**Hand-over after the customer visit: underwater inspection vehicle**

The customer inspects dams, intake pipes, hulls and fish farms. Divers cost too much and can't stay down. They want a tethered, remotely operated underwater vehicle that brings back clear zoomed pictures and can pick things up.

What it must do:
- Work at 300 m, in sea and fresh water, and hover within 5 degrees of level in both.
- Hold its place in a 1 m/s current, and move sideways along a wall while facing it.
- Look straight up and straight down, with at least 1,500 lumens of its own light.
- Grip objects up to 70 mm thick and lift 3 kg, weighed in water.

Size and handling:
- It goes through a gate 450 mm wide and 500 mm high. Length is at most 950 mm over everything.
- Two people carry it, so at most 40 kg in air.
- Crews snatch it out of the swell by hand or by the tether: allow 1,000 N on either.
- It stays wet for weeks and lies on sunny decks. Rope and rock damage round the propellers must be put right on the boat with hand tools, without opening anything sealed.

What it must fit:
- Their surface unit gives 375 V DC and 1,250 W, and holds the stop button and earth-fault trip.
- The tether ends in a 7-pin wet-mate plug and a cable grip with a shackle.
- Their skids bolt on with five M6 screws a side, 124 mm apart, 11 mm above the base.
- It carries their acoustic transponder, 56 mm across and 44 mm high.

We expect 30 a year. Works cost should stay under 25,000 euros each. We are a small maker of subsea equipment with a general machine shop and two fitters, and there is no money for moulds or dies.

---

**What the brief asks in numbers**

At 300 m the sea presses with 1,025 × 9.81 × 300 = 3.0 MPa. A body filling about 0.39 × 0.39 m, with a drag coefficient near 1, meets ½ × 1,025 × 0.15 × 1² = 77 N in a 1 m/s current, before the tether's drag. A load of 3 kg in water is 29 N. The 1,000 N snatch is about three times the weight I expect.

**Thrust inside a narrow gate**

A 106 mm propeller on a 150 W motor should give about 45 N at rest. With 60 mm pitch at 2,800 rpm its thrust vanishes near 2.8 m/s, so at 1 m/s I count on 45 × (1 − 1/2.8) = 29 N. Two at the stern give 58 N and lose to the drag. Four give 116 N and leave 39 N for the tether. I stack them in pairs, 123.5 mm apart in height, which also gives some pitch control. Set straight at x = ±128, their ducts would reach 189 mm, and the frame's inner faces stand at 180. Toed in by 8 degrees they clear by just under 7 mm, for 1% of the thrust.

For heave and sway I could fit two vertical thrusters and one crosswise. Two leaning outward by 24 degrees do both jobs: 2 × 45 × cos 24° = 82 N up, or up to 2 × 45 × sin 24° = 37 N sideways when opposed. That saves a thruster, its cable and its drive.

Six drives at 180 W take 1,080 W and the 24 V side 72 W. From 375 V × 3.3 A = 1,237 W, 85 W remain for the converter's loss.

**Keeping 3 MPa off a turning shaft**

A dry thruster would need a face seal good for 30 bar. I fill each housing with oil instead. A spring and piston on a rolling diaphragm keep the oil 0.2 to 0.4 bar over the sea, so an ordinary lip seal will do. The diaphragm works at a mean diameter of 29.5 mm, so 5 mm of stroke gives 683 × 5 = 3.4 ml each way. About 58 ml of oil grows by 58 × 0.0009 × 30 = 1.6 ml over 30 K. The motor is frameless and drives the propeller directly. The stainless shaft has a hard-chromed track under the seal.

The tail has three screws of its own. The duct has three others, on steel sleeves. With the propeller off, a broken duct comes away and the oil chamber stays shut. At the stern a cross bar stands close behind the ducts, so there the thruster must first be loosened in its clamp and moved.

**Frame and float**

A welded cage would need a large jig and would distort. I take two 12 mm side plates of 6061, six cross bars of 16 mm tube with welded flanges, and two beams. Nearly everything clamps to 16 mm, so one bar cap serves thrusters, tether termination and lamps. The thrusters' bars are 316, the others aluminium.

The float is PVC foam of 250 kg/m³ that crushes at 5 MPa. It must not carry the lift. The handle pulls on two lugs, a bar through the foam, an M8 screw and a spine between the beams. The bar bends with 500 × 67 = 33,500 N mm; at its drilled middle that makes about 97 MPa, against 276 for 6061-T6. The acetal bow beam takes 541 N and sees about 10 MPa at its cross holes. A slanting pull is hardest on the handle's lugs when it is level. Each then takes 500 N, 29.5 mm above the bar: 14,750 N mm on the 26.5 mm³ of its M8 shank make 557 MPa if the sleeve round it gives no help. Ordinary 316 would bend, so the lugs are 17-4PH, aged to 725 MPa yield. Pulled to the side, the bar tips in the foam with up to 1,000 × 60 = 60,000 N mm and presses it with 6 × 60,000 / (21.7 × 152²) = 0.7 MPa, against 5. Pulled ahead or astern, it twists with 1,000 × 37 = 37,000 N mm, and the glue on the 5,000 mm² of its rounded sides shears the foam with 37,000 / (5,000 × 10.85) = 0.7 MPa, against some 3. The float's four studs pass the level pull on to the beams, 250 N each.

A snatch on the tether can come from any side, and a plain M8 eye bolt takes its 140 kg only along its axis. The tether's grip is therefore shackled to a swivelling M8 eye in the stern beam, rated for 150 kg in every direction. Pulled square across, 28 mm out, it levers on its 20 mm foot and draws 1,000 × 28 / 10 = 2,800 N from its thread, which is 17 MPa over 13 mm of 6061.

**Dry housings**

The electronics lie crosswise in a can 100 mm across and 318 long. Lengthwise, it would run under the inclined thrusters, whose noses hang down to z = 97 while the can's top is at 139. Pressure alone would allow a 3 mm wall. I keep 6, because the M10 × 1 sockets screw into it and need the five turns left under their spot faces. Stress at the covers' seats is 29 MPa. The converter's heat leaves through two pads on the tray's edges: 50 W × 0.0015 / (6 × 0.00154) = 8 K each.

For the camera, a dome with a tilting head inside would bend the zoomed picture. I turn the whole 112 mm tube, with a flat window for the lens and one for each of two LED clusters, so that the light follows the view. The 10 mm lens window spans a 40 mm bore and sees 1.26 × 3.0 × (20/10)² = 15 MPa. The sea pushes each 16 mm trunnion in with 604 N, which a 6001 ball bearing takes. I estimate 2 N m of seal friction at depth. The motor's 1.3 N m through 50:20 teeth gives about 3.1 N m after losses. Two separate lamps of 1,000 lumens each stand at the bow corners.

**The hand**

Two small gear motors sit in a dry barrel. One rolls the wrist: 0.9 × 39/17 = 2 N m. The other turns a nut on a Tr 8 × 2 rod: 0.38 × 39/17 = 0.87 N m, which at one third efficiency makes about 900 N. Each side of the jaws gets half of that on a 25 mm arm and presses at 88 mm with 450 × 25/88 = 128 N. With friction of 0.3 the pair holds about 75 N nearly shut and, with the arms swung out round a 70 mm object, about 60 N, as the fingertips' faces stand parallel there, against 29. A hydraulic cylinder would need a pump; the screw also locks itself.

At the current limit 1,200 N from the screw and 151 N from the sea load the middle jaw pin. It bends with about 4,550 N mm over a section modulus of 12.3 mm³, or 370 MPa. Ordinary 316 bar would yield, so the pins are 17-4PH, aged to 725 MPa yield.

**Thirty a year without moulds**

The vehicle needs 180 ducts a year in two lengths. Two moulds would load every vehicle with several hundred euros, and there is no budget for them. I print the ducts in ASA, which stands sun and sea water. Printing also forms the struts' flare into the ring at no extra cost. Propellers, saddles and housings are turned or milled from bar or block, side plates and fingers start on the laser, and the foam is milled. Motors, bearings, seals, connectors, converter, zoom block and anodes are bought.

**Cables and order of work**

Twelve sockets stand on the can. Pin counts differ by service, so a lamp plug can't go into the camera's socket. The five service sockets have lock nuts, so each angled plug can be aimed over the can. The bow cables are tied to a tie rod.

The fitters lay down the starboard plate and screw the three thruster bars to it, with the thrusters already clamped on. Stern bar, beams, can, gripper and camera follow, then the plugs, the port plate, the trim weights and the float. Screws on toothed washers, in threads tapped after anodising, bond the can, plates and stern beam to its zinc anodes. Each thruster sits in insulating acetal and has its own anode.

**Check against the brief**

- 300 m: the stresses above allow it, and the foam has a margin of 1.7. To be tested under pressure.
- Level within 5 degrees: to be tested. I estimate 1 degree in the sea. In fresh water six trim weights come off and the bow drops about 3 degrees.
- 1 m/s current: head-on, 115 N against 77 N plus tether; to be tested. Broadside, the inclined pair's 37 N won't hold it, so it must face the current. Whether it must also hold while facing a wall that the current runs along is a question for the customer; that would take crosswise thrusters. Sideways movement: the inclined pair gives it, but opposing the two also rolls the vehicle, by an estimated 12 degrees at full thrust; to be tested.
- Up and down view: met in aim; the stops lie about 93 degrees either side of level. A wide picture catches the edge of the float's bow recess above and can catch the tether whip below. Both stay open: the recess must be cut further aft and the whip led clear of the lens, unless the customer can do without the widest zoom there.
- Light: not shown yet. Looking ahead there are 2,000 lumens at the lamps' modules. Looking straight up or down, where the lamps don't reach and only the two clusters follow, there are 2 × 900 = 1,800 lumens at their 6 W modules. Window, bezel and heat may take a sixth of that before it falls below 1,500, so the light that leaves the windows must be measured in water with the modules warm. If it is short, the clusters need modules that give more light per watt. The lamps' 10 W modules would bring the camera's feed to 1.28 A, and its inner plugs carry 1 A; the clusters' 6 W modules bring it to 0.94 A. The controller burns either the lamps or the clusters, so the 24 V side keeps within its 72 W.
- Grip: opening met, 80 mm at the tips. Round 70 mm the fingers lean out by 26 degrees. Nearly straight tips would flare there by about 18 degrees a side, and tan 18° = 0.32 beats the friction of 0.3, so smooth, thick objects would slip out. The last 14 mm of each finger's face is therefore cut 26 degrees inward and stands parallel at 70 mm. Its hold is to be tested.
- 3 kg lift: met in force, by calculation 60 N against 29 on the thickest objects. At the jaws it makes about 13 N m, and I estimate that this tips the bow down some 30 degrees. Opposing the stern pairs gives back at most 90 × 0.123 = 11 N m. That is the price of a short vehicle. The customer must say whether it may hang so under load; if not, a weight that shifts aft has to be worked out, at a cost in mass.
- Gate: met, 392 mm wide over the screw heads against 450, and 424 high with the handle up against 500. Length: met, about 830 mm with the jaws against 950.
- Mass: met, 33 kg against 40.
- Weeks in the water and days on a sunny deck: to be tested. Anodising, 316, zinc anodes and ASA are chosen for it. The 17-4PH of the handle's lugs and the jaws' pins pits sooner than 316 in still sea water, and so does the 304 of the compensators' springs, so the lugs' threads and the springs are to be looked at in that test. Zinc protects little in fresh water, so the test must cover both waters.
- 1,000 N: met by calculation on the handle and on the tether's eye, from straight to square across. A failure could drop the vehicle on the crew, so both are to be tested in the first vehicle with that pull, straight and across, and I hold its release until they have borne it.
- Repair on the boat: met for the propellers and the inclined ducts. The stern ducts need their thrusters moved in the clamps first; to be tested.
- Supply: to be tested. Full thrust needs 375 V at the vehicle and a converter that reaches 93%; what a long tether loses comes off the thrust. I need the tether's resistance from the customer to work out what is left against the current. Tether plug, shackle and skid holes: met, with 7 pins, a 20 mm eye and five 6.6 mm holes a side, 124 mm apart and 11 mm above the base.
- Transponder: carried, but it sits low on the starboard bow, partly under the camera tube. Its range toward the surface is to be tested.
- Cost: not costed, so the 25,000 euros aren't shown; parts and hours must be added up before release. Printed ducts, one bar cap for nine places and the absence of moulds serve it.

The wrist has no end stop, so its encoder sets the ends of its travel.

design.py (build123d, millimetres) builds the pieces and their assembly, and ends with product, the parts list, where each made piece names the folder of its shop programs. Its other words: bodies: what moves as one, the first standing still; joins: how the copies of a body hold; joints: a tree, each at 0 in the pose drawn; stops: copies that meet at the end of a range; loops: pins that close a linkage; couples: gears, screws, belts and cables; order: each copy with the way it comes from, and how far; show: about six seconds of the product at work; yearly: how many are made in a year; spec: the ratings, loads, sizes and flows of such a product; drives: what moves each axis; tools: tool points with their payload; balances: it walks, flies, swims or balances; harnesses: wires and cables with their ends, holds and runs, cut to length; tolerances: datums, sizes and fits that matter, by piece. Part 1 of 5:

FILE: design.py
import functools
import math

from build123d import *


PORT, STARBOARD = 1, -1
SIDES = (PORT, STARBOARD)
UP, DOWN = (0, 0, 1), (0, 0, -1)

# An outline is a list of corners (u, v); a third number rounds that corner, or chamfers it if negative.
EDGE_BREAK = 0.3  # on cut edges that a hand meets
BREAK, LEAD = -EDGE_BREAK, -0.8
PITCH = {2: 0.4, 3: 0.5, 4: 0.7, 5: 0.8, 6: 1, 8: 1.25}  # ISO metric coarse
FINE = 1  # pitch of the ports and of the lamps' threads
CLEAR = {2: 2.4, 3: 3.4, 4: 4.5, 5: 5.5, 6: 6.6, 8: 9}  # ISO 273 medium
GLAND = {1.5: (1.15, 2.15), 2: (1.55, 2.65), 2.5: (1.95, 3.3)}  # O-ring cord: depth and width of its groove
SOCKET_THREAD, PENETRATOR_THREAD = 10, 8
SPLIT = 0.5  # each half of a clamp ends this far short of the axis
PRESS, SLIP = 0.03, 0.1  # a pin's hole is this much under its size if pressed, over it if loose or bonded
BRIDGE_DOWEL_SEAT = 1.98  # a press fit on the 2 mm dowels


def gland(radius, start, cord, way=1, inside=False):
    """The corners of an O-ring groove, in the order of an outline that runs along way."""
    depth, width = GLAND[cord]
    floor = radius + depth if inside else radius - depth
    return [(radius, start), (floor, start), (floor, start + way * width), (radius, start + way * width)]


def circle_of(radius, count, first=0):
    return [(radius * math.cos(a), radius * math.sin(a)) for a in (math.radians(first + k * 360 / count) for k in range(count))]


def grid_of(across, high):
    return [(u * across / 2, v * high / 2) for u in (1, -1) for v in (1, -1)]


def around(centre, spots):
    return [(centre[0] + u, centre[1] + v) for u, v in spots]


# ---- Frame; places on the side plates are (y, z)
HALF_WIDTH, PLATE_T, PLATE_EDGE, WINDOW_EDGE = 192, 12, 3, 1
INNER = HALF_WIDTH - PLATE_T
PLATE_TOP, SILL, LINTEL, GRIP_LOW, GRIP_HIGH = 323, 42, 225, 263, 298
PLATE_OUTLINE = [(-347.5, 283, 21.5), (-261, PLATE_TOP, 200), (-94, PLATE_TOP, 35), (26, 200, 98), (146, PLATE_TOP, 35), (331, PLATE_TOP, 42),
                 (328, 138, 60), (263, 0, 25), (-275, 0, 150), (-361, 7, 21.5), (-264, 119, 85)]
PLATE_WINDOWS = [
    [(-282, GRIP_LOW, 12), (-273, 287, 12), (-225, GRIP_HIGH, 120), (-97, GRIP_HIGH, 12), (-62, GRIP_LOW, 14)],
    [(120, GRIP_LOW, 13), (158, GRIP_HIGH, 12), (303, GRIP_HIGH, 13), (303, GRIP_LOW, 13)],
    [(-275, SILL, 13), (-232, 128, 125), (-268, LINTEL, 13), (-133, LINTEL, 8), (-127, 208, 10), (-105, 208, 10), (-100, LINTEL, 8), (-43, LINTEL, 10),
     (-31, 184, 15), (-40, 156, 18), (5, 125, 55), (7, 72, 40), (-6, 36, 22), (-88, 36, 10), (-97, SILL, 10)],
    [(-14, 209, 8), (50, 203, 120), (95, LINTEL, 20), (124, LINTEL, 10), (134, 215, 10), (176, 215, 10), (186, LINTEL, 10), (225, LINTEL, 10), (236, 112, 30),
     (261, 74, 12), (247, SILL, 10), (186, SILL, 10), (176, 48, 10), (132, 48, 10), (122, SILL, 10), (35, SILL, 9), (34, 112, 80), (8, 150, 20), (16, 173, 20)],
    [(243, 226, 10), (296, 237, 16), (292, 150, 40), (279, 118, 10), (255, 118, 10)]]
UPPER_BOW, LOWER_BOW, STERN_BAR = (-318, 272), (-315, 25.5), (304, 131)
LOWER_BAR, UPPER_BAR, MIDDLE_BAR = (153, 30.5), (155, 231), (-11, 167)
CROSS_BARS = [(UPPER_BOW, 0), (LOWER_BOW, 0), (STERN_BAR, 27)]  # with the turn of their flanges
THRUSTER_BARS = [LOWER_BAR, UPPER_BAR, MIDDLE_BAR]
FLANGE_T, FLANGE_FLOOR, PILOT_HOLE, PILOT_LENGTH = 8, 3, 5, 4  # each flange shuts its bar, and its pilot enters the side plate
BAR_D, BAR_WALL, BAR_HALF = 16, 2, INNER - FLANGE_FLOOR
FLANGE_BORE = BAR_D + 0.2
PILOT = [(0, -PILOT_LENGTH), ((PILOT_HOLE - SLIP) / 2, -PILOT_LENGTH, 1), ((PILOT_HOLE - SLIP) / 2, 0)]
ROUND_FLANGE = [*PILOT, (19, 0, BREAK), (19, FLANGE_T, 1.5), (FLANGE_BORE / 2, FLANGE_T, BREAK), (FLANGE_BORE / 2, FLANGE_FLOOR), (0, FLANGE_FLOOR)]
SQUARE_FLANGE_BLANK = [*PILOT, (22, 0), (22, FLANGE_T), (FLANGE_BORE / 2, FLANGE_T), *ROUND_FLANGE[-2:]]
ROUND_FLANGE_SCREWS = 14  # radius of their circle
SQUARE_FLANGE, SQUARE_FLANGE_SCREWS = (38, 28, 6), grid_of(25, 16)
CAMERA_POST_AT, CAMERA_BAR_AT = (-267, 174), (-116, 220)
SKID_HOLES = [(-250 + 124 * k, 11) for k in range(5)]
SPARE_HOLES, TOW_HOLE, TOW_HOLE_D = [(-65, 245), (26, 36)], (226, 18), 10
BEAM_SIZE, BEAM_Y, BEAM_Z, BEAM_SCREWS = (45, 28), (-141, 232), 245, grid_of(29, 15)
ANODE_D, ANODE_T, ANODE_X = 30, 10, 160
TOOTHED_WASHER = {3: (3.2, 6, 0.4), 4: (4.3, 8, 0.5), 5: (5.3, 10, 0.6), 6: (6.4, 11, 0.7)}  # DIN 6798: bore, outside, thickness; they bite through the anodising
# A trim weight hooks over any cross bar or ballast rod and is locked anywhere along it. All are carried in sea water; the lower bar's come off in fresh water.
TRIM_T, TRIM_VEE, TRIM_JAW, TRIM_SCREW_LENGTH = 12, BAR_D / math.sqrt(2), 11, 20
TRIM_WEIGHT = [(-22, -21, 6), (22, -21, 6), (22, -5.5, 1), (TRIM_VEE - 5.5, -5.5), (0, -TRIM_VEE, 1), (-9, 9 - TRIM_VEE, 1), (-9, TRIM_JAW, 3), (22, TRIM_JAW, 1), (22, 21, 6), (-22, 21, 6)]
TRIM_STATIONS = [(STERN_BAR, (-52, -39, 39, 52)), (LOWER_BAR, range(-35, 36, 14))]
BALLAST_Y, BALLAST_Z, BALLAST_X, BALLAST_D, BALLAST_BLOCK_T = (-265, -99), 21.5, 153, 12, 12
BALLAST_SCREWS = [(0, 10.5), (0, -10.5)]
BALLAST_BLOCK = [(0, -17), (40, -12, 11), (40, 12, 11), (0, 17)]
BALLAST_COLLAR_Y, BALLAST_COLLAR_T = (-238, -188), 12
BALLAST_COLLAR = [(6.1, 0, BREAK), (14, 0, LEAD), (14, BALLAST_COLLAR_T, LEAD), (6.1, BALLAST_COLLAR_T, BREAK)]
BALLAST_SOCKET, BALLAST_WALL = 7, 1  # depth of the rod's seat in each block, and its wall
BALLAST_LENGTH = BALLAST_Y[1] - BALLAST_Y[0] - BALLAST_BLOCK_T + 2 * BALLAST_SOCKET - 1

# ---- Float and handle
# The float is cross-linked PVC subsea foam of 250 kg/m3, rated for 300 m and crushing at 5 MPa, under primer and paint
FLOAT_HALF, FLOAT_BOW, FLOAT_STERN, FLOAT_TOP = 178, -287, 343, 386
FLOAT_BASE = BEAM_Z + BEAM_SIZE[1] / 2
FLOAT_SIDE_VIEW = [(FLOAT_BOW, FLOAT_BASE - 5), (FLOAT_STERN, FLOAT_BASE - 5), (FLOAT_STERN, 375, 52), (215, FLOAT_TOP, 600), (-150, FLOAT_TOP, 600), (FLOAT_BOW, 373, 52)]
FLOAT_CROWN, FLOAT_SHOULDER, FLOAT_EDGE, FLOAT_FOOT, POCKET_BLEND = 1300, 36, 11, 4, 2  # radii
TROUGH_R, TROUGH_FLOOR, TROUGH_BLEND = 110, 370, 40
BOW_RECESS = [(-108, -300), (108, -300), (88, -187, 30), (-88, -187, 30)]
STERN_RECESS = [(-32, 256, 30), (32, 256, 30), (96, 350), (-96, 350)]  # leaves the tether's eye and its shackle free upward
WELL_AT, WELL_R, INCLINE = (131, 34, 310), 72, 24
FLOAT_STUD_X, FLOAT_SEAT, FLOAT_POCKET_D, SLEEVE_D, SLEEVE_WALL = 147, 356, 28, 10, 1.5
FLOAT_STUDS = [(side * FLOAT_STUD_X, y) for y in BEAM_Y for side in SIDES]
# Two blocks under the float carry the bow's gripper and camera; their section is (x, z) from the float's base.
BELLY_FLOAT, BELLY_LENGTH, BELLY_Y = [(26, 0), (FLOAT_HALF, 0), (FLOAT_HALF, -27, 4), (126, -27, 10), (126, -48, 4), (26, -48, 4)], 70, -73
LUG_X, LUG_Y, LUG_SEAT, LUG_WASHER_T, LUG_SEAT_D, LUG_POCKET_D, LUG_SHANK = 67, 32, 378, 1.6, 18, 26, 43
# The handle lifts the frame through metal: lugs, lifting bar, lifting screw, spine and beams.
LIFT_BAR_D, LIFT_BAR_FLATS, LIFT_BAR_HALF, LIFT_BAR_Z, LIFT_SLEEVE_D, LIFT_SLEEVE_WALL = 21.7, 15, 76, 354, 12, 1.8
LIFT_BAR_UNDER, LIFT_BAR_TOP, LIFT_SPOTS = LIFT_BAR_Z - LIFT_BAR_FLATS / 2, LIFT_BAR_Z + LIFT_BAR_FLATS / 2, [(x, LUG_Y) for x in (LUG_X, -LUG_X, 0)]
FOAM_GAP = 0.3  # for the epoxy round the lifting bar and its sleeves
SPINE_WIDTH, SPINE_T, SPINE_BOSS_D, SPINE_END, SPINE_SCREW_X = 20, 16, 30, (50, 22), 18
SPINE_Y, SPINE_Z = (BEAM_Y[0] + BEAM_SIZE[0] / 2, BEAM_Y[1] - BEAM_SIZE[0] / 2), FLOAT_BASE - SPINE_T / 2
LUG_PIVOT, LUG_TONGUE = 13, 3.3  # height of the pivot over the seat, thickness of the tongue
LUG = [(0, -LUG_SHANK), (4, -LUG_SHANK, LEAD), (4, 0), (7.5, 0, BREAK), (7.5, 4, BREAK), (6, 4), (6, 19, 4), (0, 19)]
HANDLE_T, HANDLE_EDGE, HANDLE_SLOT = 14, 2, (4.5, 8)  # the slot's width, and its end over the pivot
HANDLE = [(-78, -6, 4), (-57, -6, 4), (-57, 7, 4), (0, 23, 150), (57, 7, 4), (57, -6, 4), (78, -6, 4), (78, 20, 5), (0, 40, 230), (-78, 20, 5)]

# ---- Thrusters: z runs from the clamp toward the propeller; outlines are (radius, z)
THRUSTER_D, THRUSTER_OFFSET, STERN_X, INCLINED_X, TOE = 42, 38.5, 128, 60, 8
THRUSTER_R = THRUSTER_D / 2
NOSE_FACE, TAIL_FACE, EAR_T, EAR_R, EAR_CIRCLE, BAND_R, TAIL_CIRCLE = -40, 70, 5, 4, 28, 25, 17.5
EARS, DUCT_SCREWS, TAIL_SCREWS = circle_of(EAR_CIRCLE, 3, 60), circle_of(TAIL_CIRCLE, 3), circle_of(TAIL_CIRCLE, 3, 60)
PORT_Z, PORT_SEAT, PORT_SEAT_D, FILL_SEAT_D = -27, 23.8, 14, 11
STATOR_D, STATOR_BORE, STATOR_FROM, STATOR_TO, WINDING, AIR_GAP, ROTOR_BORE = 38, 24, 6, 46, 5, 0.4, 12
HOUSING = [(20, NOSE_FACE, LEAD), (EAR_CIRCLE + EAR_R, NOSE_FACE), (EAR_CIRCLE + EAR_R, NOSE_FACE + EAR_T), (BAND_R, NOSE_FACE + EAR_T), (BAND_R, -19.5, BREAK),
           (THRUSTER_R, -19.5), (THRUSTER_R, TAIL_FACE, BREAK), (14, TAIL_FACE, LEAD), (14, 56), (17.5, 56), (17.5, STATOR_TO),
           (STATOR_D / 2 + 0.03, STATOR_TO), (STATOR_D / 2 + 0.03, -33, BREAK), (20, -33)]
NOSE_TIP, NOSE_VENTS, NOSE_VENT_D, NOSE_ANODE_D, NOSE_ANODE_T = -72, circle_of(12.5, 3), 3, 16, 5
NOSE = [(2.1, NOSE_TIP), (23, NOSE_TIP, 15), (23, NOSE_FACE - EAR_T), (EAR_CIRCLE + EAR_R, NOSE_FACE - EAR_T), (EAR_CIRCLE + EAR_R, NOSE_FACE),
        (16, NOSE_FACE, LEAD), (16, -60), (8, -60), (8, -68), (2.1, -68)]
TAIL_FLANGE, TAIL_BEARINGS, TAIL_SEAL, TAIL_END, NOSE_BEARING = 74, 80, 102, 104, -36
TAIL_BEARING_T = 6
TAIL_BEARINGS_END = TAIL_BEARINGS + 2 * TAIL_BEARING_T
TAIL = [(11.02, 60, LEAD), (13.97, 60, LEAD), *gland(13.97, 63, 1.5), (13.97, TAIL_FACE), (THRUSTER_R, TAIL_FACE, BREAK), (THRUSTER_R, TAIL_FLANGE, BREAK), (14, TAIL_FLANGE),
        (14, TAIL_END, LEAD), (11, TAIL_END, LEAD), (11, TAIL_SEAL - 7), (9.8, TAIL_SEAL - 7), (9.8, TAIL_BEARINGS_END), (11.02, TAIL_BEARINGS_END)]
CARRIER = [(6.5, -39), (19.97, -39, BREAK), *gland(19.97, -37, 1.5), (19.97, -33, BREAK), (10.5, -33), (10.5, -31, BREAK), (8.02, -31, BREAK), (8.02, NOSE_BEARING - 0.3), (6.5, NOSE_BEARING - 0.3)]
OIL_WAYS, OIL_WAY_D = circle_of(13.5, 4), 4
PROPELLER_FROM, PROPELLER_SEAT, PROPELLER_TO, DRIVE_PIN_Z, SHAFT_END = 106, 125, 130, 109, 139
# The bearings pass clear over the seal's hard-chromed track, and the seal's lip over the pin hole; a cone then opens it onto the track.
NOSE_JOURNAL_R, TAIL_JOURNAL_R, SEAL_TRACK_R, PROPELLER_SEAT_R = 4.003, 5.003, 4.5, 4  # the journals are 8 k5 and 10 k5
SHAFT = [(0, NOSE_BEARING), (NOSE_JOURNAL_R, NOSE_BEARING, BREAK), (NOSE_JOURNAL_R, NOSE_BEARING + 5), (5, NOSE_BEARING + 5), (5, 3), (5.98, 3, BREAK), (5.98, STATOR_TO + 2), (7.5, STATOR_TO + 2),
         (7.5, 51), (6, 51), (6, TAIL_BEARINGS), (TAIL_JOURNAL_R, TAIL_BEARINGS), (TAIL_JOURNAL_R, TAIL_BEARINGS_END), (SEAL_TRACK_R, TAIL_BEARINGS_END + 1.5), (SEAL_TRACK_R, TAIL_END - 1),
         (PROPELLER_SEAT_R, TAIL_END + 1), (PROPELLER_SEAT_R, PROPELLER_SEAT, -0.5), (2.3, PROPELLER_SEAT), (2.3, PROPELLER_SEAT + 2),
         (3, PROPELLER_SEAT + 2), (3, SHAFT_END, -0.7), (0, SHAFT_END)]
# The diaphragm rolls between piston and nose, 5 each way from here: 3.4 ml more or less oil, at 0.2 to 0.4 bar over the sea.
PISTON_R, PISTON_FACE, PISTON_SKIRT, DIAPHRAGM_T, DIAPHRAGM_FOLD = 13.5, -45.5, 9, 0.45, -51
DIAPHRAGM = [(0, PISTON_FACE), (PISTON_R, PISTON_FACE, 1.5), (PISTON_R, DIAPHRAGM_FOLD, 1.2), (16, DIAPHRAGM_FOLD, 1.2), (16, -40.1), (19.8, -40.1), (19.8, -38.9), (16 - DIAPHRAGM_T, -38.9),
             (16 - DIAPHRAGM_T, DIAPHRAGM_FOLD + DIAPHRAGM_T, 0.75), (PISTON_R + DIAPHRAGM_T, DIAPHRAGM_FOLD + DIAPHRAGM_T, 0.75),
             (PISTON_R + DIAPHRAGM_T, PISTON_FACE + DIAPHRAGM_T, 1.5 + DIAPHRAGM_T), (0, PISTON_FACE + DIAPHRAGM_T)]
PISTON = [(0, PISTON_FACE), (PISTON_R, PISTON_FACE, 1.5), (PISTON_R, PISTON_FACE - PISTON_SKIRT, BREAK), (7.5, PISTON_FACE - PISTON_SKIRT), (7.5, PISTON_FACE - 2.5), (0, PISTON_FACE - 2.5)]
SPRING_D, SPRING_WIRE, SPRING_FITTED, SPRING_FREE, SPRING_SEAT = 14, 1.2, 20, 35, -68
DUCT_R, DUCT_BORE_R, DUCT_LIP, STERN_DUCT_END, INCLINED_DUCT_END = 61, 54.5, 107, 142, 156
DUCT_FOOT, DUCT_SLEEVE_D, HEAD_ROOM = 5, 4.5, (6.6, 3.5)  # the duct's screws are drawn up on steel sleeves
DUCT_HUB = [(14.2, TAIL_FLANGE), (THRUSTER_R, TAIL_FLANGE), (THRUSTER_R, TAIL_FLANGE + DUCT_FOOT), (16, TAIL_END), (14.2, TAIL_END)]
STRUT = [(15, 79), (20, 79), (27, 92), (58, 102), (58.5, 111), (56, 111), (15, 102)]
STRUT_PLAN = [(14, -2), (51, -2, 12), (61, -7), (61, 7), (51, 2, 12), (14, 2)]  # each strut flares into the ring
PROPELLER_R, PROPELLER_PITCH, BLADES = 53, 60, 4  # about 45 N at rest on 150 W
HUB_R, BLADE_BLEND, DRIVE_SLOT = 10, 2.6, (3.2, DRIVE_PIN_Z + 1.5 - PROPELLER_FROM)  # the slot takes the drive pin
PROPELLER_HUB = [(4.1, PROPELLER_FROM), (HUB_R, PROPELLER_FROM), (HUB_R, PROPELLER_TO, LEAD), (3.2, PROPELLER_TO), (3.2, PROPELLER_SEAT), (4.1, PROPELLER_SEAT)]
BLADE_Z, BLADE_SECTIONS = 120, [(7, 13, 5.5), (18, 19, 4.6), (30, 27, 3.8), (42, 33, 3.2), (54, 33, 2.6)]  # radius, chord, thickness
SADDLE_R, SADDLE_LENGTH, CAP_LENGTH, CAP_SCREW_X, CAP_SEAT = 31, 38, 32, 25.5, 7
SADDLE = [(-SADDLE_R, -SPLIT), (-SADDLE_R, -20, 6), (-17, SPLIT - THRUSTER_OFFSET), (17, SPLIT - THRUSTER_OFFSET), (SADDLE_R, -20, 6), (SADDLE_R, -SPLIT)]
SADDLE_PIN_D, SADDLE_PIN_FLOOR = 5, 14.5  # keeps a saddle from turning on its bar
BAR_CAP_SIZE, BAR_CAP_TOP, BAR_CAP_SCREWS = (18, 36, 3), 11, [(0, 13), (0, -13)]

# ---- Camera: z along the tilt axis to port, -x the line of sight, y up
CAMERA_AT, CAMERA_TILT, CAMERA_R, CAMERA_BORE_R, CAMERA_HALF = (-218, 171), 5, 56, 48, 127
CAMERA_RELIEF_R, CAMERA_SEAT_FROM = 50.5, 106  # the wall is thinner between the caps' seats
CAMERA_TUBE = [(r, way * z, *edge) for way in (-1, 1) for r, z, *edge in
               [(CAMERA_R, CAMERA_HALF, BREAK), (CAMERA_BORE_R, CAMERA_HALF, LEAD), (CAMERA_BORE_R, CAMERA_SEAT_FROM), (CAMERA_RELIEF_R, CAMERA_SEAT_FROM)][::way]]
CAMERA_CAP_SCREWS, CAMERA_CAP_T, CAMERA_CAP_INSIDE = circle_of(52, 4, 45), 6, -18
# Behind the seals of each cap, a ball bearing takes the 600 N with which the sea pushes the trunnion in.
TILT_BEARING, TILT_BEARING_END, TILT_SEALS, TILT_BUSH_FROM, CAMERA_HUB_R, CAMERA_HUB_END, CAP_POCKET_R, CAP_POCKET_FLOOR = -14, -22, (-5.8, -9.8), -4.5, 18, -25, 42.5, -6
CAMERA_CAP = [(13.99, CAMERA_HUB_END, BREAK), (CAMERA_HUB_R, CAMERA_HUB_END, BREAK), (CAMERA_HUB_R, CAMERA_CAP_INSIDE), (47.95, CAMERA_CAP_INSIDE, LEAD),
              *gland(47.95, -14, 2.5), *gland(47.95, -7, 2.5), (47.95, 0), (CAMERA_R, 0, BREAK),
              (CAMERA_R, CAMERA_CAP_T, BREAK), (19, CAMERA_CAP_T, BREAK), (19, 1), (9, 1, BREAK), (9, TILT_BUSH_FROM), (8.08, TILT_BUSH_FROM),
              *gland(8.08, TILT_SEALS[0], 2, -1, True), *gland(8.08, TILT_SEALS[1], 2, -1, True), (8.08, TILT_BEARING + 0.5), (12, TILT_BEARING + 0.5), (12, TILT_BEARING), (13.99, TILT_BEARING),
              (13.99, TILT_BEARING_END), (14.7, TILT_BEARING_END), (14.7, TILT_BEARING_END - 1.3), (13.99, TILT_BEARING_END - 1.3)]
BOSS_TOP, WINDOW_T, GASKET_T, GASKET_ROOM, BEZEL_T, LIGHT_PORT_Z, LED_SEAT, WIRE_WAY_D = 60, 10, 2, 1.6, 14, 75, 53.5, 7
BOSS_BLEND, BEZEL_THREAD = 2.5, 7.5  # the bezels' screws stand outside the windows' seals, so their holes are blind
CUSHION_ROOM, SLIT = 1.25, (16, 2)  # a red ring centres each window, and shows in the bezel's four drain slits
LENS_PORT = dict(corner=30, bulge=34, screws=51, window=60, aperture=53, bore=40, ring=45)
LIGHT_PORT = dict(corner=23.5, bulge=27, screws=38, window=47, aperture=41, bore=32, ring=36)
CAMERA_PORTS = [("Lens", LENS_PORT, 0), ("Light", LIGHT_PORT, LIGHT_PORT_Z), ("Light", LIGHT_PORT, -LIGHT_PORT_Z)]
END_PLATE_X, END_PLATE_T = 134, 6
END_PLATE_ARM = [(0, 0), (50, -2), (118, 39, 8), (110, 59, 8), (6, 59, 15), (-8, 79, 8), (-37, 71, 8), (-36, 30)]
TRUNNION_END, TRUNNION_FLAT, TRUNNION_FLAT_LENGTH, TRUNNION_SCREWS, KEEPER_SCREW = -49, 5, 16, circle_of(13.5, 3, 90), (0, -13.5)  # from the end plate's inner face
TRUNNION_SHOULDER, TRUNNION_SEAT_R, PENETRATOR_AIM, KEEPER_T = CAMERA_HALF + TILT_BEARING - END_PLATE_X, 6.005, -20, 3  # the seat is 12 k5
TRUNNION = [(WIRE_WAY_D / 2, TRUNNION_END, BREAK), (TRUNNION_SEAT_R, TRUNNION_END, -0.5), (TRUNNION_SEAT_R, TRUNNION_SHOULDER), (7.98, TRUNNION_SHOULDER, -0.6), (7.98, -5), (18, -5, BREAK), (18, 0, BREAK),
            (7.98, 0), (7.98, END_PLATE_T, BREAK), (4, END_PLATE_T, -0.5), (4, -1), (WIRE_WAY_D / 2, -1.5)]
TILT_MODULE, TILT_TEETH, TILT_PINION_TEETH, TILT_FACE, TILT_HUB, STOP_PIN_R = 0.8, 50, 20, 7, (20, 8.5), 15
TILT_CENTRES = TILT_MODULE * (TILT_TEETH + TILT_PINION_TEETH) / 2 + 0.1
MOTOR_SHAFT_D, MOTOR_FLAT, MOTOR_FLAT_FROM, BORE_PLAY = 4, 1.5, 2.5, 0.03
# Every pinion runs in a bush at either end and floats on its motor's shaft, which gives it only the torque.
PINION_HUB_D, JOURNAL_D, PINION_BUSH_D, PINION_BUSH_LENGTH, PINION_FLOAT = 7, 5.97, 7, 3, 0.05
TILT_MOTOR = dict(d=22, length=56, boss=10, reach=15, screws=circle_of(8.5, 3))
# A plate and a bridge carry the tilt pinion's bushes; their outline is drawn about the motor's axis.
TILT_BRIDGE = [(-8.5, -19, 3), (2, -19, 3), (6.3, 0, 10), (2, 19, 3), (-8.5, 19, 3), (-8.5, 9.5, 4), (-5.5, 0, 15), (-8.5, -9.5, 4)]  # hollowed to pass the gear
TILT_BRIDGE_SCREWS, TILT_BRIDGE_DOWELS = [(-2, side * 15.5) for side in SIDES], [(-5.8, side * 12) for side in SIDES]
TILT_BRIDGE_SPAN, TILT_BRIDGE_LEG, TILT_PINION_FACE, TILT_SHOULDER, TILT_JOURNAL = 19, 9, 8, 0.4, 2.5
STANDOFFS, STANDOFF_LENGTH = [(20, 28), (-20, 28), (36, -13), (-36, -13)], 40
TRAY_T, TRAY_BEND, TRAY_FLOOR, TRAY_HALF, TRAY_END, TRAY_TOP = 2, 2, -24, 41, 96, 34
TRAY_START = -CAMERA_HALF - CAP_POCKET_FLOOR + STANDOFF_LENGTH
TRAY_WALL = [(-TRAY_HALF, TRAY_FLOOR + TRAY_T + TRAY_BEND), (TRAY_HALF, TRAY_FLOOR + TRAY_T + TRAY_BEND), (TRAY_HALF, 14, 5), (25, TRAY_TOP, 5), (-25, TRAY_TOP, 5), (-TRAY_HALF, 14, 5)]
STOP_PIN_D, STOP_SLOT_WIDTH, STOP_SLOT_ARC, ZOOM_SOCKET = 5, 6, 182, (-8, 12, 22)
ZOOM_SCREWS, CAMERA_BOARD_Z, CAMERA_BOARD, BOARD_T, BOARD_LIFT, BOARD_MARGIN = grid_of(36, 30), 59, (68, 62), 1.6, 5, 4
CLINCH_D, CLINCH_LENGTH = 4.2, 8  # self-clinching M3 standoffs under the camera board
LED_BOARD_D, LED_SCREWS, LED_PAD_T = 31, [(10.5, 0), (-10.5, 0)], 0.5
CAMERA_BAR_D, CAMERA_CLAMP_X, CAMERA_POST_LENGTH = 12, 148, 35
CAMERA_POST = [(0, 0), (BAR_D / 2, 0, BREAK), (BAR_D / 2, CAMERA_POST_LENGTH, LEAD), (0, CAMERA_POST_LENGTH)]
CLAMP_R, CLAMP_T, KNUCKLE, KNUCKLE_R, CLAMP_BOLT, CLAMP_POST, CLAMP_LUG = 15, 12, (-14.5, 0), 5, 19.5, (12, 34, 25.5), (25, 8)
KNUCKLE_ROOM = 2 * KNUCKLE_R + 2
CLAMP_FIXINGS = [(28.5, 8), (28.5, 19)]

# ---- Lamps: z runs aft from the face
LAMP_AT, LAMP_DIP, LAMP_R, LAMP_SEAM, LAMP_FLOOR, LAMP_CLAMP, LAMP_END = (160, -306, 217), 15, 19, 22, 37, 70, 82
LAMP_THREAD, LAMP_RING_THREAD, LAMP_RING_DEPTH = 33, 35, 9.5  # the window's O-ring clears the ring's thread and enters its bore by a cone
LAMP_RING_PINS, LAMP_RING_PIN_D, LAMP_HEAD_PIN_Z, PIN_HOLE_D = circle_of(17.8, 2), 1.5, 20, 2.5  # holes for pin spanners
LAMP_RING = [(16, 0), (LAMP_R, 0, BREAK), (LAMP_R, 2), (16.7, 2), (16.7, 3.6), (17.5, 3.6), (17.5, 8, -0.6), (12, 8), (12, 6.5), (13.5, 5), (13.5, 3)]
LAMP_HEAD = [(17, 2), (LAMP_R, 2), (LAMP_R, LAMP_SEAM, BREAK), (15.8, LAMP_SEAM), (15.8, 24.5), (16.5, 24.5), (16.5, 31, -0.7), (14.5, 31), (12, 19), (12, 17), (16, 17), (16, 12.5), (17, 10.5)]
LAMP_WINDOW = [(0, 8), (15.9, 8, BREAK), *gland(15.9, 13.2, 1.5), (15.9, 17, BREAK), (0, 17)]
LAMP_BODY = [(17, LAMP_SEAM, BREAK), (LAMP_R, LAMP_SEAM, BREAK), (LAMP_R, 46, 3), (BAR_D / 2, 59), (BAR_D / 2, LAMP_END, BREAK), (WIRE_WAY_D / 2, LAMP_END),
             (WIRE_WAY_D / 2, LAMP_FLOOR), (16, LAMP_FLOOR), (16, 25), (17, 25)]
REFLECTOR = [(11, 17.2), (11.97, 17.2), (11.97, 27), (6, 34.4), (4.8, 34.4), (9, 26, 30)]
REFLECTOR_FLUTES, FLUTE_D, FLUTE_PATH, FLUTE_BEND = 18, 4, [(9.4, 0, 16), (7.2, 0, 25.6), (2.8, 0, 34.3)], 28
LAMP_SADDLE_SCREWS = [(4.5, 0), (-4.5, 0)]
LAMP_KNEE, LAMP_BARREL, LAMP_BARREL_LEAN = (0, 36, 1), 50, 25  # the moulded neck of the lamp's socket

# ---- Electronics can: z along its axis to port, x aft, y up
CAN_AT, CAN_R, CAN_BORE_R, CAN_HALF, COVER_T, COVER_INSIDE, COVER_R = (-50, 89), 50, 44, 159, 6, -14, 50.5
CAN_SEAT_R, CAN_SEAT_FROM = 44.5, CAN_HALF - 16
CAN_TUBE = [(r, way * z, *edge) for way in (-1, 1) for r, z, *edge in [(CAN_R, CAN_HALF, BREAK), (CAN_SEAT_R, CAN_HALF, LEAD), (CAN_SEAT_R, CAN_SEAT_FROM), (CAN_BORE_R, CAN_SEAT_FROM)][::way]]
COVER_POCKET_R, COVER_FLOOR, BOND_SCREW = 30, -6, (0, 47.4)  # the screw clocks the tube to the starboard cover and earths it
COVER = [(COVER_POCKET_R, COVER_INSIDE, BREAK), (44.45, COVER_INSIDE, LEAD), *gland(44.45, -11.5, 2.5), *gland(44.45, -5.5, 2.5), (44.45, 0), (64, 0), (64, COVER_T), (4.5, COVER_T),
         (4.5, COVER_FLOOR), (COVER_POCKET_R, COVER_FLOOR, 2)]
TIE_RODS, COVER_SCREWS, FOOT_SCREWS, COVER_EAR_R = circle_of(57, 2, 138), [(-23, -50), (23, -50)], [(-28, -61), (18, -61)], 6
FOOT, FOOT_FROM, FOOT_STEP = [(-36, -69, 3), (32, -69, 3), (32, -43, 2), (-36, -43, 2)], -12, -56.5
SOCKET_Z, SOCKET_SEAT, SOCKET_SEAT_D, THRUSTER_ROW, SERVICE_ROW, TETHER_ROW = (134, 112, 90), 49, 18, -12, 20, 192  # rows in degrees up from aft
CAN_SOCKETS = [(THRUSTER_ROW, side * z) for z in SOCKET_Z for side in SIDES] + [(SERVICE_ROW, side * z) for z in SOCKET_Z for side in SIDES][:5]
SERVICES = ("Lamp", "Lamp", "Camera", "Transponder", "Gripper")  # the sockets of the service row
# Their angled plugs must point over the can. Each socket is screwed in until its sealing ring lies on the seat, turned back by less than a turn
# until its key points that way, and locked by its nut, which presses the ring onto the seat and round the stud's plain neck.
SOCKET_RING_T, SOCKET_NUT_T, SOCKET_RAISE, SOCKET_NECK_D = 2.5, 3, 6, 8.6
TETHER_SOCKET, TETHER_THREAD, TETHER_SEAT_D, TETHER_STUB = (TETHER_ROW, -125, 48.5), 16, 24, 4.5
CHASSIS_ROLL, CHASSIS_UNDER, CHASSIS_T, CHASSIS_HALF, CHASSIS_NOTCH, CHASSIS_BOSS_D = -28, -19, 7, 144.5, (124, 56), 7
# The tray's bevelled edges follow the bore. It goes in lifted clear of the wall and is lowered; the covers' coned holes then draw it down on its pads.
CHASSIS_GAP, CHASSIS_LIFT, GAP_PAD, DOWEL_HOLE, DOWEL_CONE = 1.4, 6, (220, 7, 2), 4.1, 1.2
CHASSIS_EDGE = [(math.sqrt((CAN_BORE_R - CHASSIS_GAP) ** 2 - (CHASSIS_UNDER + z) ** 2), z) for z in (0, CHASSIS_T)]
CHASSIS_WIDTH, CHASSIS_BEVEL = 2 * CHASSIS_EDGE[1][0], math.degrees(math.atan2(CHASSIS_EDGE[1][0] - CHASSIS_EDGE[0][0], CHASSIS_T))
EARTH_STUD, EARTH_WASHER_T, EARTH_TAG_T = (35, -12.5), TOOTHED_WASHER[4][2], 0.8  # the stud is in the starboard cover
CHASSIS_PINS = [(side * 34, CHASSIS_UNDER + CHASSIS_T / 2) for side in SIDES]
DRIVE_BOARD, CONTROL_BOARD, DRIVE_BOARD_X = (88, 72), (66, 72), 79
CONVERTER, CONVERTER_SCREWS = (180, 54, 13), grid_of(170, 40)
CONVERTER_SOCKETS = {name: (plug, (side * CONVERTER[0] / 2, y, -CONVERTER[2] / 2), recess) for name, plug, side, y, recess in (
    ("Port", "XT30", PORT, 10, (6, 10.8, 5.8)), ("Starboard", "XT30", STARBOARD, -10, (6, 10.8, 5.8)),
    ("Control", "Micro-Fit 2x1", PORT, -10, (6, 7.4, 4.4)), ("Inlet", "Mini-Fit 3x1", STARBOARD, 8, (9, 14.2, 6)))}

# ---- Gripper: z runs aft from the collar's face, y up
GRIPPER_X, GRIPPER_PITCH, WRIST_ROLL, COLLAR_R, COLLAR_T, BARREL_R, BARREL_END = 91, 2, 12, 33, 20.5, 25, 118
GRIPPER_BAR = (0, -39.5, 26)  # where the lower bow bar passes
COLLAR_NOSE, COLLAR_NOSE_R, WRIST_SEALS, WRIST_BEARINGS, GEAR_ROOM_R, SPIGOT_END, COLLAR_PIN_Z = -8, 12, (0.3, -3.8), 2, 19.5, 28.5, 15
PINION_PLATE_FROM, PINION_PLATE_TO, HEX_FROM, GEAR_FROM, WRIST_END, THRUST_T, BRIDGE_FROM, BRIDGE_TO, BRIDGE_RIB = 16, 20.5, 20.3, 20.8, 24, 4, 34.7, 40.5, (11.6, 24, 2.5)
COLLAR = [(7.55, COLLAR_NOSE, BREAK), (COLLAR_NOSE_R, COLLAR_NOSE, BREAK), (COLLAR_NOSE_R, -3), (COLLAR_NOSE_R + 3, 0), (29, 0, BREAK), (29, 1), (COLLAR_R, 1, 1.5), (COLLAR_R, COLLAR_T, LEAD),
          (22.47, COLLAR_T), *gland(22.47, 23, 2), (22.47, SPIGOT_END, LEAD), (GEAR_ROOM_R, SPIGOT_END, BREAK), (GEAR_ROOM_R, PINION_PLATE_FROM - 0.1), (13.99, PINION_PLATE_FROM - 0.1, BREAK),
          (13.99, WRIST_BEARINGS), (12, WRIST_BEARINGS), (12, WRIST_BEARINGS - 0.5), (7.55, WRIST_BEARINGS - 0.5),
          *gland(7.55, WRIST_SEALS[0], 2, -1, True), *gland(7.55, WRIST_SEALS[1], 2, -1, True)]
BARREL = [(22.5, COLLAR_T, LEAD), (26.5, COLLAR_T), (26.5, COLLAR_T + 3), (BARREL_R, COLLAR_T + 3), (BARREL_R, 103, 6), (10, BARREL_END), (4.5, BARREL_END),
          (4.5, 112), (13, 112), (22.5, 102.5)]
MOUNT_SCREWS, MOUNT_RING_END, MOUNT_END, MOUNT_FOOT = circle_of(29.5, 4, 45), 31, 40, [(0, 0), (-12, -28), (10, -59, 8), (56, -59, 8), (56, -18, 8)]
MOUNT_STEP = [(-45, -26), (38, -26, 8), (38, 45), (-45, 45)]  # the ring is thinner than the foot
MOUNT_CAP, MOUNT_CAP_FROM, MOUNT_CAP_SCREWS = [(14, -59, 8), (56, -59, 8), (56, -18, 8), (34, -18, 3), (14, -37, 3)], 6, [(23, -52), (47, -52), (47, -25)]
WRIST_FACE, EAR_END, EAR_PIN, JAW_PIN, JAW_ARM, WRIST_HEX, ROD_D, ROD_TRAVEL, ROD_LEAD = -30, -48, -42, -55, 25, 12, 8, 12, 2  # the rod's thread is Tr 8 x 2
WRIST_R, SPINDLE_R, ROD_TIP, STOP_WASHER_T = 23, 7.505, WRIST_FACE - 12, 2  # the spindle is 15 m5
SPINDLE_FROM, HUB_SCREW_Z, HUB_SCREW_WAYS, HUB_SCREW_TIP, HUB_SCREW_LENGTH = -27, -13, [(1, 0, 0), (0, -1, 0)], 6, 12
WRIST = [(4.5, WRIST_FACE), (19, WRIST_FACE), (19, EAR_END), (31, EAR_END, -1.5), (31, WRIST_FACE - 4), (WRIST_R, WRIST_FACE + 3), (WRIST_R, -20, LEAD), (19, -20), (19, -17.8), (22, -15, 6),
         (22, -0.5, BREAK), (COLLAR_NOSE_R + 3.5, -0.5), (COLLAR_NOSE_R + 0.5, -3.5), (COLLAR_NOSE_R + 0.5, COLLAR_NOSE - 0.5), (SPINDLE_R + 0.015, COLLAR_NOSE - 0.5, BREAK),
         (SPINDLE_R + 0.015, SPINDLE_FROM), (4.5, SPINDLE_FROM)]
# The ground push rod slides in two polymer bushes and touches no metal. Behind its wiper and front bush, two O-rings seal on a stretch that never comes out as far as that bush.
ROD_R, ROD_LAND_R, ROD_SEALS, ROD_WIPER_D, ROD_WIPER_T, ROD_BUSH_D, ROD_BUSH_LENGTH = 3.98, 4.1, (1.8, -1.8), 12, 3, 10, 8
FRONT_BUSH, REAR_BUSH = SPINDLE_FROM + ROD_WIPER_T, WRIST_END - ROD_TRAVEL - ROD_BUSH_LENGTH
ROD_GLANDS = [(max(r, ROD_LAND_R), z) for start in ROD_SEALS for r, z in gland(ROD_D / 2, start, 1.5, -1, True)]
SPINDLE_NOSE_R, SPINDLE_CONE = 6.9, 1.8  # the cone behind the hexagon, and the ramp out of the circlip's groove, lead the collar's O-rings and bearings on
SPINDLE = [(ROD_WIPER_D / 2, SPINDLE_FROM, BREAK), (SPINDLE_R, SPINDLE_FROM, BREAK), (SPINDLE_R, PINION_PLATE_FROM - 1), (7.15, PINION_PLATE_FROM), (7.15, PINION_PLATE_FROM + 1.1),
           (SPINDLE_R, PINION_PLATE_FROM + 1.1), (SPINDLE_R, HEX_FROM - SPINDLE_CONE), (SPINDLE_NOSE_R, HEX_FROM), (SPINDLE_NOSE_R, WRIST_END, -0.5),
           (ROD_BUSH_D / 2, WRIST_END, BREAK), (ROD_BUSH_D / 2, REAR_BUSH), (ROD_LAND_R, REAR_BUSH), *ROD_GLANDS, (ROD_LAND_R, FRONT_BUSH + ROD_BUSH_LENGTH),
           (ROD_BUSH_D / 2, FRONT_BUSH + ROD_BUSH_LENGTH), (ROD_BUSH_D / 2, FRONT_BUSH, BREAK), (ROD_WIPER_D / 2, FRONT_BUSH)]
GRIPPER_MODULE, GRIPPER_TEETH, GRIPPER_PINION_TEETH, GEAR_FACE, GEAR_HUB_D, NUT_HUB_D = 0.5, 39, 17, 6.4, 17, 13.6
PINION_LENGTH, JOURNAL_LENGTH = 13.6, 3.2
GRIPPER_CENTRES = GRIPPER_MODULE * (GRIPPER_TEETH + GRIPPER_PINION_TEETH) / 2
NUT_FROM, NUT_FACE, THRUST_SEAT_D = WRIST_END + THRUST_T, 8, 14.1
PINION_PLATE = [(12, PINION_PLATE_FROM), (GEAR_ROOM_R - 0.02, PINION_PLATE_FROM, BREAK), (GEAR_ROOM_R - 0.02, PINION_PLATE_TO), (9, PINION_PLATE_TO), (9, PINION_PLATE_FROM + 1.5), (12, PINION_PLATE_FROM + 1.5)]
GRIPPER_MOTOR = dict(d=16, length=61, encoder=(11, 3), boss=8, reach=14, screws=circle_of(6.5, 2, 90))
BRIDGE_R, BRIDGE_LEG, BRIDGE_SCREWS, BRIDGE_DOWELS, MOTOR_SCREW_SEAT = 22, 14, circle_of(17, 2, 90), circle_of(15.5, 2, 74), BRIDGE_FROM + 2.2
ROD_END = BRIDGE_TO + BRIDGE_RIB[2] + ROD_TRAVEL
ROD_SPIGOT_D, ROD_CONE, CLEVIS_PIN_D, CLEVIS_PIN_LENGTH, CLEVIS_PIN_Z = 7, 1.5, 3, 20, WRIST_FACE - 7  # the rod goes through its seals spigot first
PUSH_ROD = [(0, ROD_TIP), ((ROD_SPIGOT_D - BORE_PLAY) / 2, ROD_TIP, -0.5), ((ROD_SPIGOT_D - BORE_PLAY) / 2, WRIST_FACE), (ROD_R, WRIST_FACE + ROD_CONE), (ROD_R, ROD_END, LEAD), (0, ROD_END)]
FINGER_T, FINGER_PITCH, PIN_D, LINK_T, LINK_WIDTH = 6, 6.2, 5, 2.5, 11
JAW_HALF = FINGER_PITCH + FINGER_T / 2
FINGER = [(-6, -6, 5.5), (31, -6, 5.5), (31, 8, 10), (4, 88, 2), (-4, 88, 1), (2.4, 75, 4), (1.7, 58), (11, 14, 4), (-6, 5, 5)]  # the tips' faces stand parallel round 70 mm
FINGER_SCALLOPS, FINGER_HOLES = [(-5 + 2.5 * k, 73 - 12 * k) for k in range(1, 5)], [(19 - 3.5 * k, 20 + 12 * k) for k in range(4)]
CLEVIS, CLEVIS_THROAT = (12, 23.6), JAW_PIN + 11
PIN_GROOVE = JAW_HALF + LINK_T + 0.3
JAW_PIN_OUTLINE = [(0, -14), *[(r, way * z, *edge) for way in (-1, 1) for r, z, *edge in [(2.51, PIN_GROOVE), (2, PIN_GROOVE), (2, PIN_GROOVE + 0.8), (2.51, PIN_GROOVE + 0.8), (2.51, 14, BREAK)][::way]], (0, 14)]

# ---- Transponder on the starboard bow
SENSOR_AT, SENSOR_CLAMP_PITCH, SENSOR_PLATE_T, SENSOR_SCREWS = (-133, -237), 57, 12, circle_of(20, 3, 30)
SENSOR_PLATE = [(-35, -66, 2), (35, -66, 2), (35, -44, 2), (24, -44, 6), (24, 0), (-24, 0), (-24, -44, 6), (-35, -44, 2)]
SENSOR_SPARE_HOLE = (-14, -30)
TRANSPONDER_BOOT = (0, 36, 12)
SENSOR_BOLTS = [(side * SENSOR_CLAMP_PITCH / 2, LOWER_BOW[0] + CLAMP_BOLT - SENSOR_AT[1]) for side in SIDES]

FLANGE_SCREW_SPOTS = [spot for bar, turn in CROSS_BARS for spot in around(bar, circle_of(ROUND_FLANGE_SCREWS, 4, turn))]
FRAME_SCREW_SPOTS = [*FLANGE_SCREW_SPOTS, *[spot for bar in THRUSTER_BARS for spot in around(bar, SQUARE_FLANGE_SCREWS)], CAMERA_POST_AT, CAMERA_BAR_AT,
                     *around(CAN_AT, FOOT_SCREWS)]
BLOCK_SCREW_SPOTS = [spot for y in BALLAST_Y for spot in around((y, BALLAST_Z), BALLAST_SCREWS)]
BEAM_SCREW_SPOTS = [spot for y in BEAM_Y for spot in around((y, BEAM_Z), BEAM_SCREWS)]
OPEN_HOLES = {PILOT_HOLE: [bar for bar, _ in CROSS_BARS] + THRUSTER_BARS, CLEAR[6]: SKID_HOLES + SPARE_HOLES, TOW_HOLE_D: [TOW_HOLE]}  # no screw head covers these


# ======== Sketches and features that many pieces share
def outline(corners, plane=Plane.XY):
    """The face inside the corners, rounded and chamfered as they say."""
    with BuildSketch() as sketch:
        with BuildLine():
            Polyline(*[corner[:2] for corner in corners], close=True)
        make_face()
        for u, v, size in (corner for corner in corners if len(corner) == 3):
            vertex = sketch.vertices().sort_by_distance((u, v, 0))[0]
            if size > 0:
                fillet(vertex, size)
            else:
                chamfer(vertex, -size)
    return plane * sketch.sketch


def half_section(corners):
    return outline(corners, Plane.XZ)


def level(spots, z):
    return [(x, y, z) for x, y in spots]


def cut_holes(corners, spots, way):
    with BuildPart() as cutter:
        revolve(half_section(corners), Axis.Z)
    add([Plane(spot, z_dir=way) * cutter.part for spot in spots], mode=Mode.SUBTRACT)


def drill(spots, way, d, depth):
    """Plain holes from each spot."""
    cut_holes([(0, 0), (d / 2, 0), (d / 2, depth), (0, depth)], spots, way)


def drill_broken(spots, way, d, depth):
    """Through holes with both mouths broken."""
    mouth = d / 2 + EDGE_BREAK
    cut_holes([(0, 0), (mouth, 0), (d / 2, EDGE_BREAK), (d / 2, depth - EDGE_BREAK), (mouth, depth), (0, depth)], spots, way)


def tap(spots, way, d, depth):
    """Blind tapped holes; the tap drill goes three pitches deeper."""
    core, floor = (d - PITCH[d]) / 2, depth + 3 * PITCH[d]
    cut_holes([(0, 0), (d / 2, 0), (d / 2, depth), (core, depth), (core, floor), (0, floor + core * math.tan(math.radians(20)))], spots, way)


def countersink(spots, way, d, depth):
    """Through holes for ISO 10642 heads."""
    head, shank = 1.12 * d, CLEAR[d] / 2
    cut_holes([(0, 0), (head, 0), (shank, head - shank), (shank, depth), (0, depth)], spots, way)


def gear_outline(module, teeth):
    """Involute teeth of 20 degrees with a little backlash, the first on +x."""
    pitch, angle = module * teeth / 2, math.radians(20)
    base, root, tip = pitch * math.cos(angle), pitch - 1.25 * module, pitch + module
    involute = lambda r: math.tan(math.acos(min(base / r, 1))) - math.acos(min(base / r, 1))
    half = lambda r: (math.pi / 2 - 0.08) / teeth + involute(pitch) - involute(r)
    point = lambda r, k, flank: (r * math.cos(2 * math.pi * k / teeth + flank * half(r)), r * math.sin(2 * math.pi * k / teeth + flank * half(r)))
    start = max(base, root + 0.3 * module)
    foot = lambda k, flank: circle_of(root, 1, math.degrees(2 * math.pi * k / teeth + flank * (half(start) + 0.2 * module / root)))[0]
    with BuildSketch() as sketch:
        with BuildLine():
            for k in range(teeth):
                for flank in (-1, 1):
                    ThreePointArc(*[point(r, k, flank) for r in (start, pitch, tip)])
                    Line(foot(k, flank), point(start, k, flank))
                Line(point(tip, k, -1), point(tip, k, 1))
                Line(foot(k, 1), foot(k + 1, -1))
        make_face()
    return sketch.sketch

def creases(part):
    """The edges at which two faces meet at an angle."""
    beside = {}
    for face in part.faces():
        for edge in face.edges():
            beside.setdefault(edge, []).append(face)
    return [edge for edge, faces in beside.items() if len(faces) == 2 and faces[0].normal_at(edge @ 0.5).get_angle(faces[1].normal_at(edge @ 0.5)) > 2]


def on_radius(vertices, radius):
    return [v for v in vertices if abs(math.hypot(v.X, v.Y) - radius) < 0.01]


def board_holes(size):
    return grid_of(size[0] - 2 * BOARD_MARGIN, size[1] - 2 * BOARD_MARGIN)


def turned(corners):
    with BuildPart() as piece:
        revolve(half_section(corners), Axis.Z)
    return piece.part


def ring(bore, outside, start, end):
    with BuildPart() as piece:
        with BuildSketch(Plane.XY.offset(start)):
            Circle(outside / 2)
            Circle(bore / 2, mode=Mode.SUBTRACT)
        extrude(amount=end - start)
    return piece.part


# ======== Frame
def make_side_plate():
    with BuildPart() as plate:
        extrude(outline(PLATE_OUTLINE), PLATE_T, dir=UP)
        fillet(plate.edges().filter_by(Plane.XY), PLATE_EDGE)
        for window in PLATE_WINDOWS:
            extrude(outline(window), PLATE_T, dir=UP, mode=Mode.SUBTRACT)
            fillet(plate.edges(Select.LAST).filter_by(Plane.XY), WINDOW_EDGE)
        drill(level(FRAME_SCREW_SPOTS + BLOCK_SCREW_SPOTS, 0), UP, CLEAR[5], PLATE_T)
        drill(level(BEAM_SCREW_SPOTS, 0), UP, CLEAR[6], PLATE_T)
        for d, spots in OPEN_HOLES.items():
            drill_broken(level(spots, 0), UP, d, PLATE_T)
    return plate.part


def make_cross_bar():
    return ring(BAR_D - 2 * BAR_WALL, BAR_D, -BAR_HALF, BAR_HALF)


def pinned_bar(way, *places):
    with BuildPart() as bar:
        add(make_cross_bar())
        drill([Vector(0, 0, z) - Vector(way) * BAR_D for z in places], way, SADDLE_PIN_D + SLIP, 2 * BAR_D)
    return bar.part


def make_round_flange():
    with BuildPart() as flange:
        revolve(half_section(ROUND_FLANGE), Axis.Z)
        drill(level(circle_of(ROUND_FLANGE_SCREWS, 4), 0), UP, 5, FLANGE_T)  # M5
    return flange.part


def make_square_flange():
    with BuildPart() as flange:
        revolve(half_section(SQUARE_FLANGE_BLANK), Axis.Z)
        with BuildSketch():
            RectangleRounded(*SQUARE_FLANGE)
        extrude(amount=FLANGE_T, both=True, mode=Mode.INTERSECT)
        drill(level(SQUARE_FLANGE_SCREWS, 0), UP, 5, FLANGE_T)  # M5
    return flange.part


def make_bow_beam():
    with BuildPart() as beam:
        Box(*BEAM_SIZE, 2 * INNER)
        for side in SIDES:
            tap(level(BEAM_SCREWS, side * INNER), (0, 0, -side), 6, 15)
            tap([(0, BEAM_SIZE[1] / 2, side * FLOAT_STUD_X)], (0, -1, 0), 6, 15)
            drill([(-BEAM_SIZE[0] / 2, SPINE_Z - BEAM_Z, side * SPINE_SCREW_X)], (1, 0, 0), CLEAR[6], BEAM_SIZE[0])
    return beam.part


def make_stern_beam():
    with BuildPart() as beam:
        add(make_bow_beam())
        tap([(0, -BEAM_SIZE[1] / 2, side * ANODE_X) for side in SIDES], (0, 1, 0), 6, 12)
        tap([(BEAM_SIZE[0] / 2, 0, 0)], (-1, 0, 0), 8, 16)  # for the tether eye
    return beam.part


def spine_outline():
    with BuildSketch() as sketch:
        with Locations((0, sum(SPINE_Y) / 2)):
            Rectangle(SPINE_WIDTH, SPINE_Y[1] - SPINE_Y[0])
        with Locations([(0, y + way * SPINE_END[1] / 2) for y, way in zip(SPINE_Y, SIDES)]):
            RectangleRounded(*SPINE_END, 2)
        with Locations((0, LUG_Y)):
            Circle(SPINE_BOSS_D / 2)
        fillet([v for v in sketch.vertices() if abs(abs(v.X) - SPINE_WIDTH / 2) < 0.01], 8)
    return sketch.sketch


def make_spine():
    with BuildPart() as spine:
        extrude(spine_outline(), SPINE_T / 2, both=True)
        drill([(0, LUG_Y, SPINE_T / 2)], DOWN, 8, SPINE_T)  # M8
        for y, way in zip(SPINE_Y, SIDES):
            tap([(side * SPINE_SCREW_X, y, 0) for side in SIDES], (0, way, 0), 6, 16)
    return spine.part
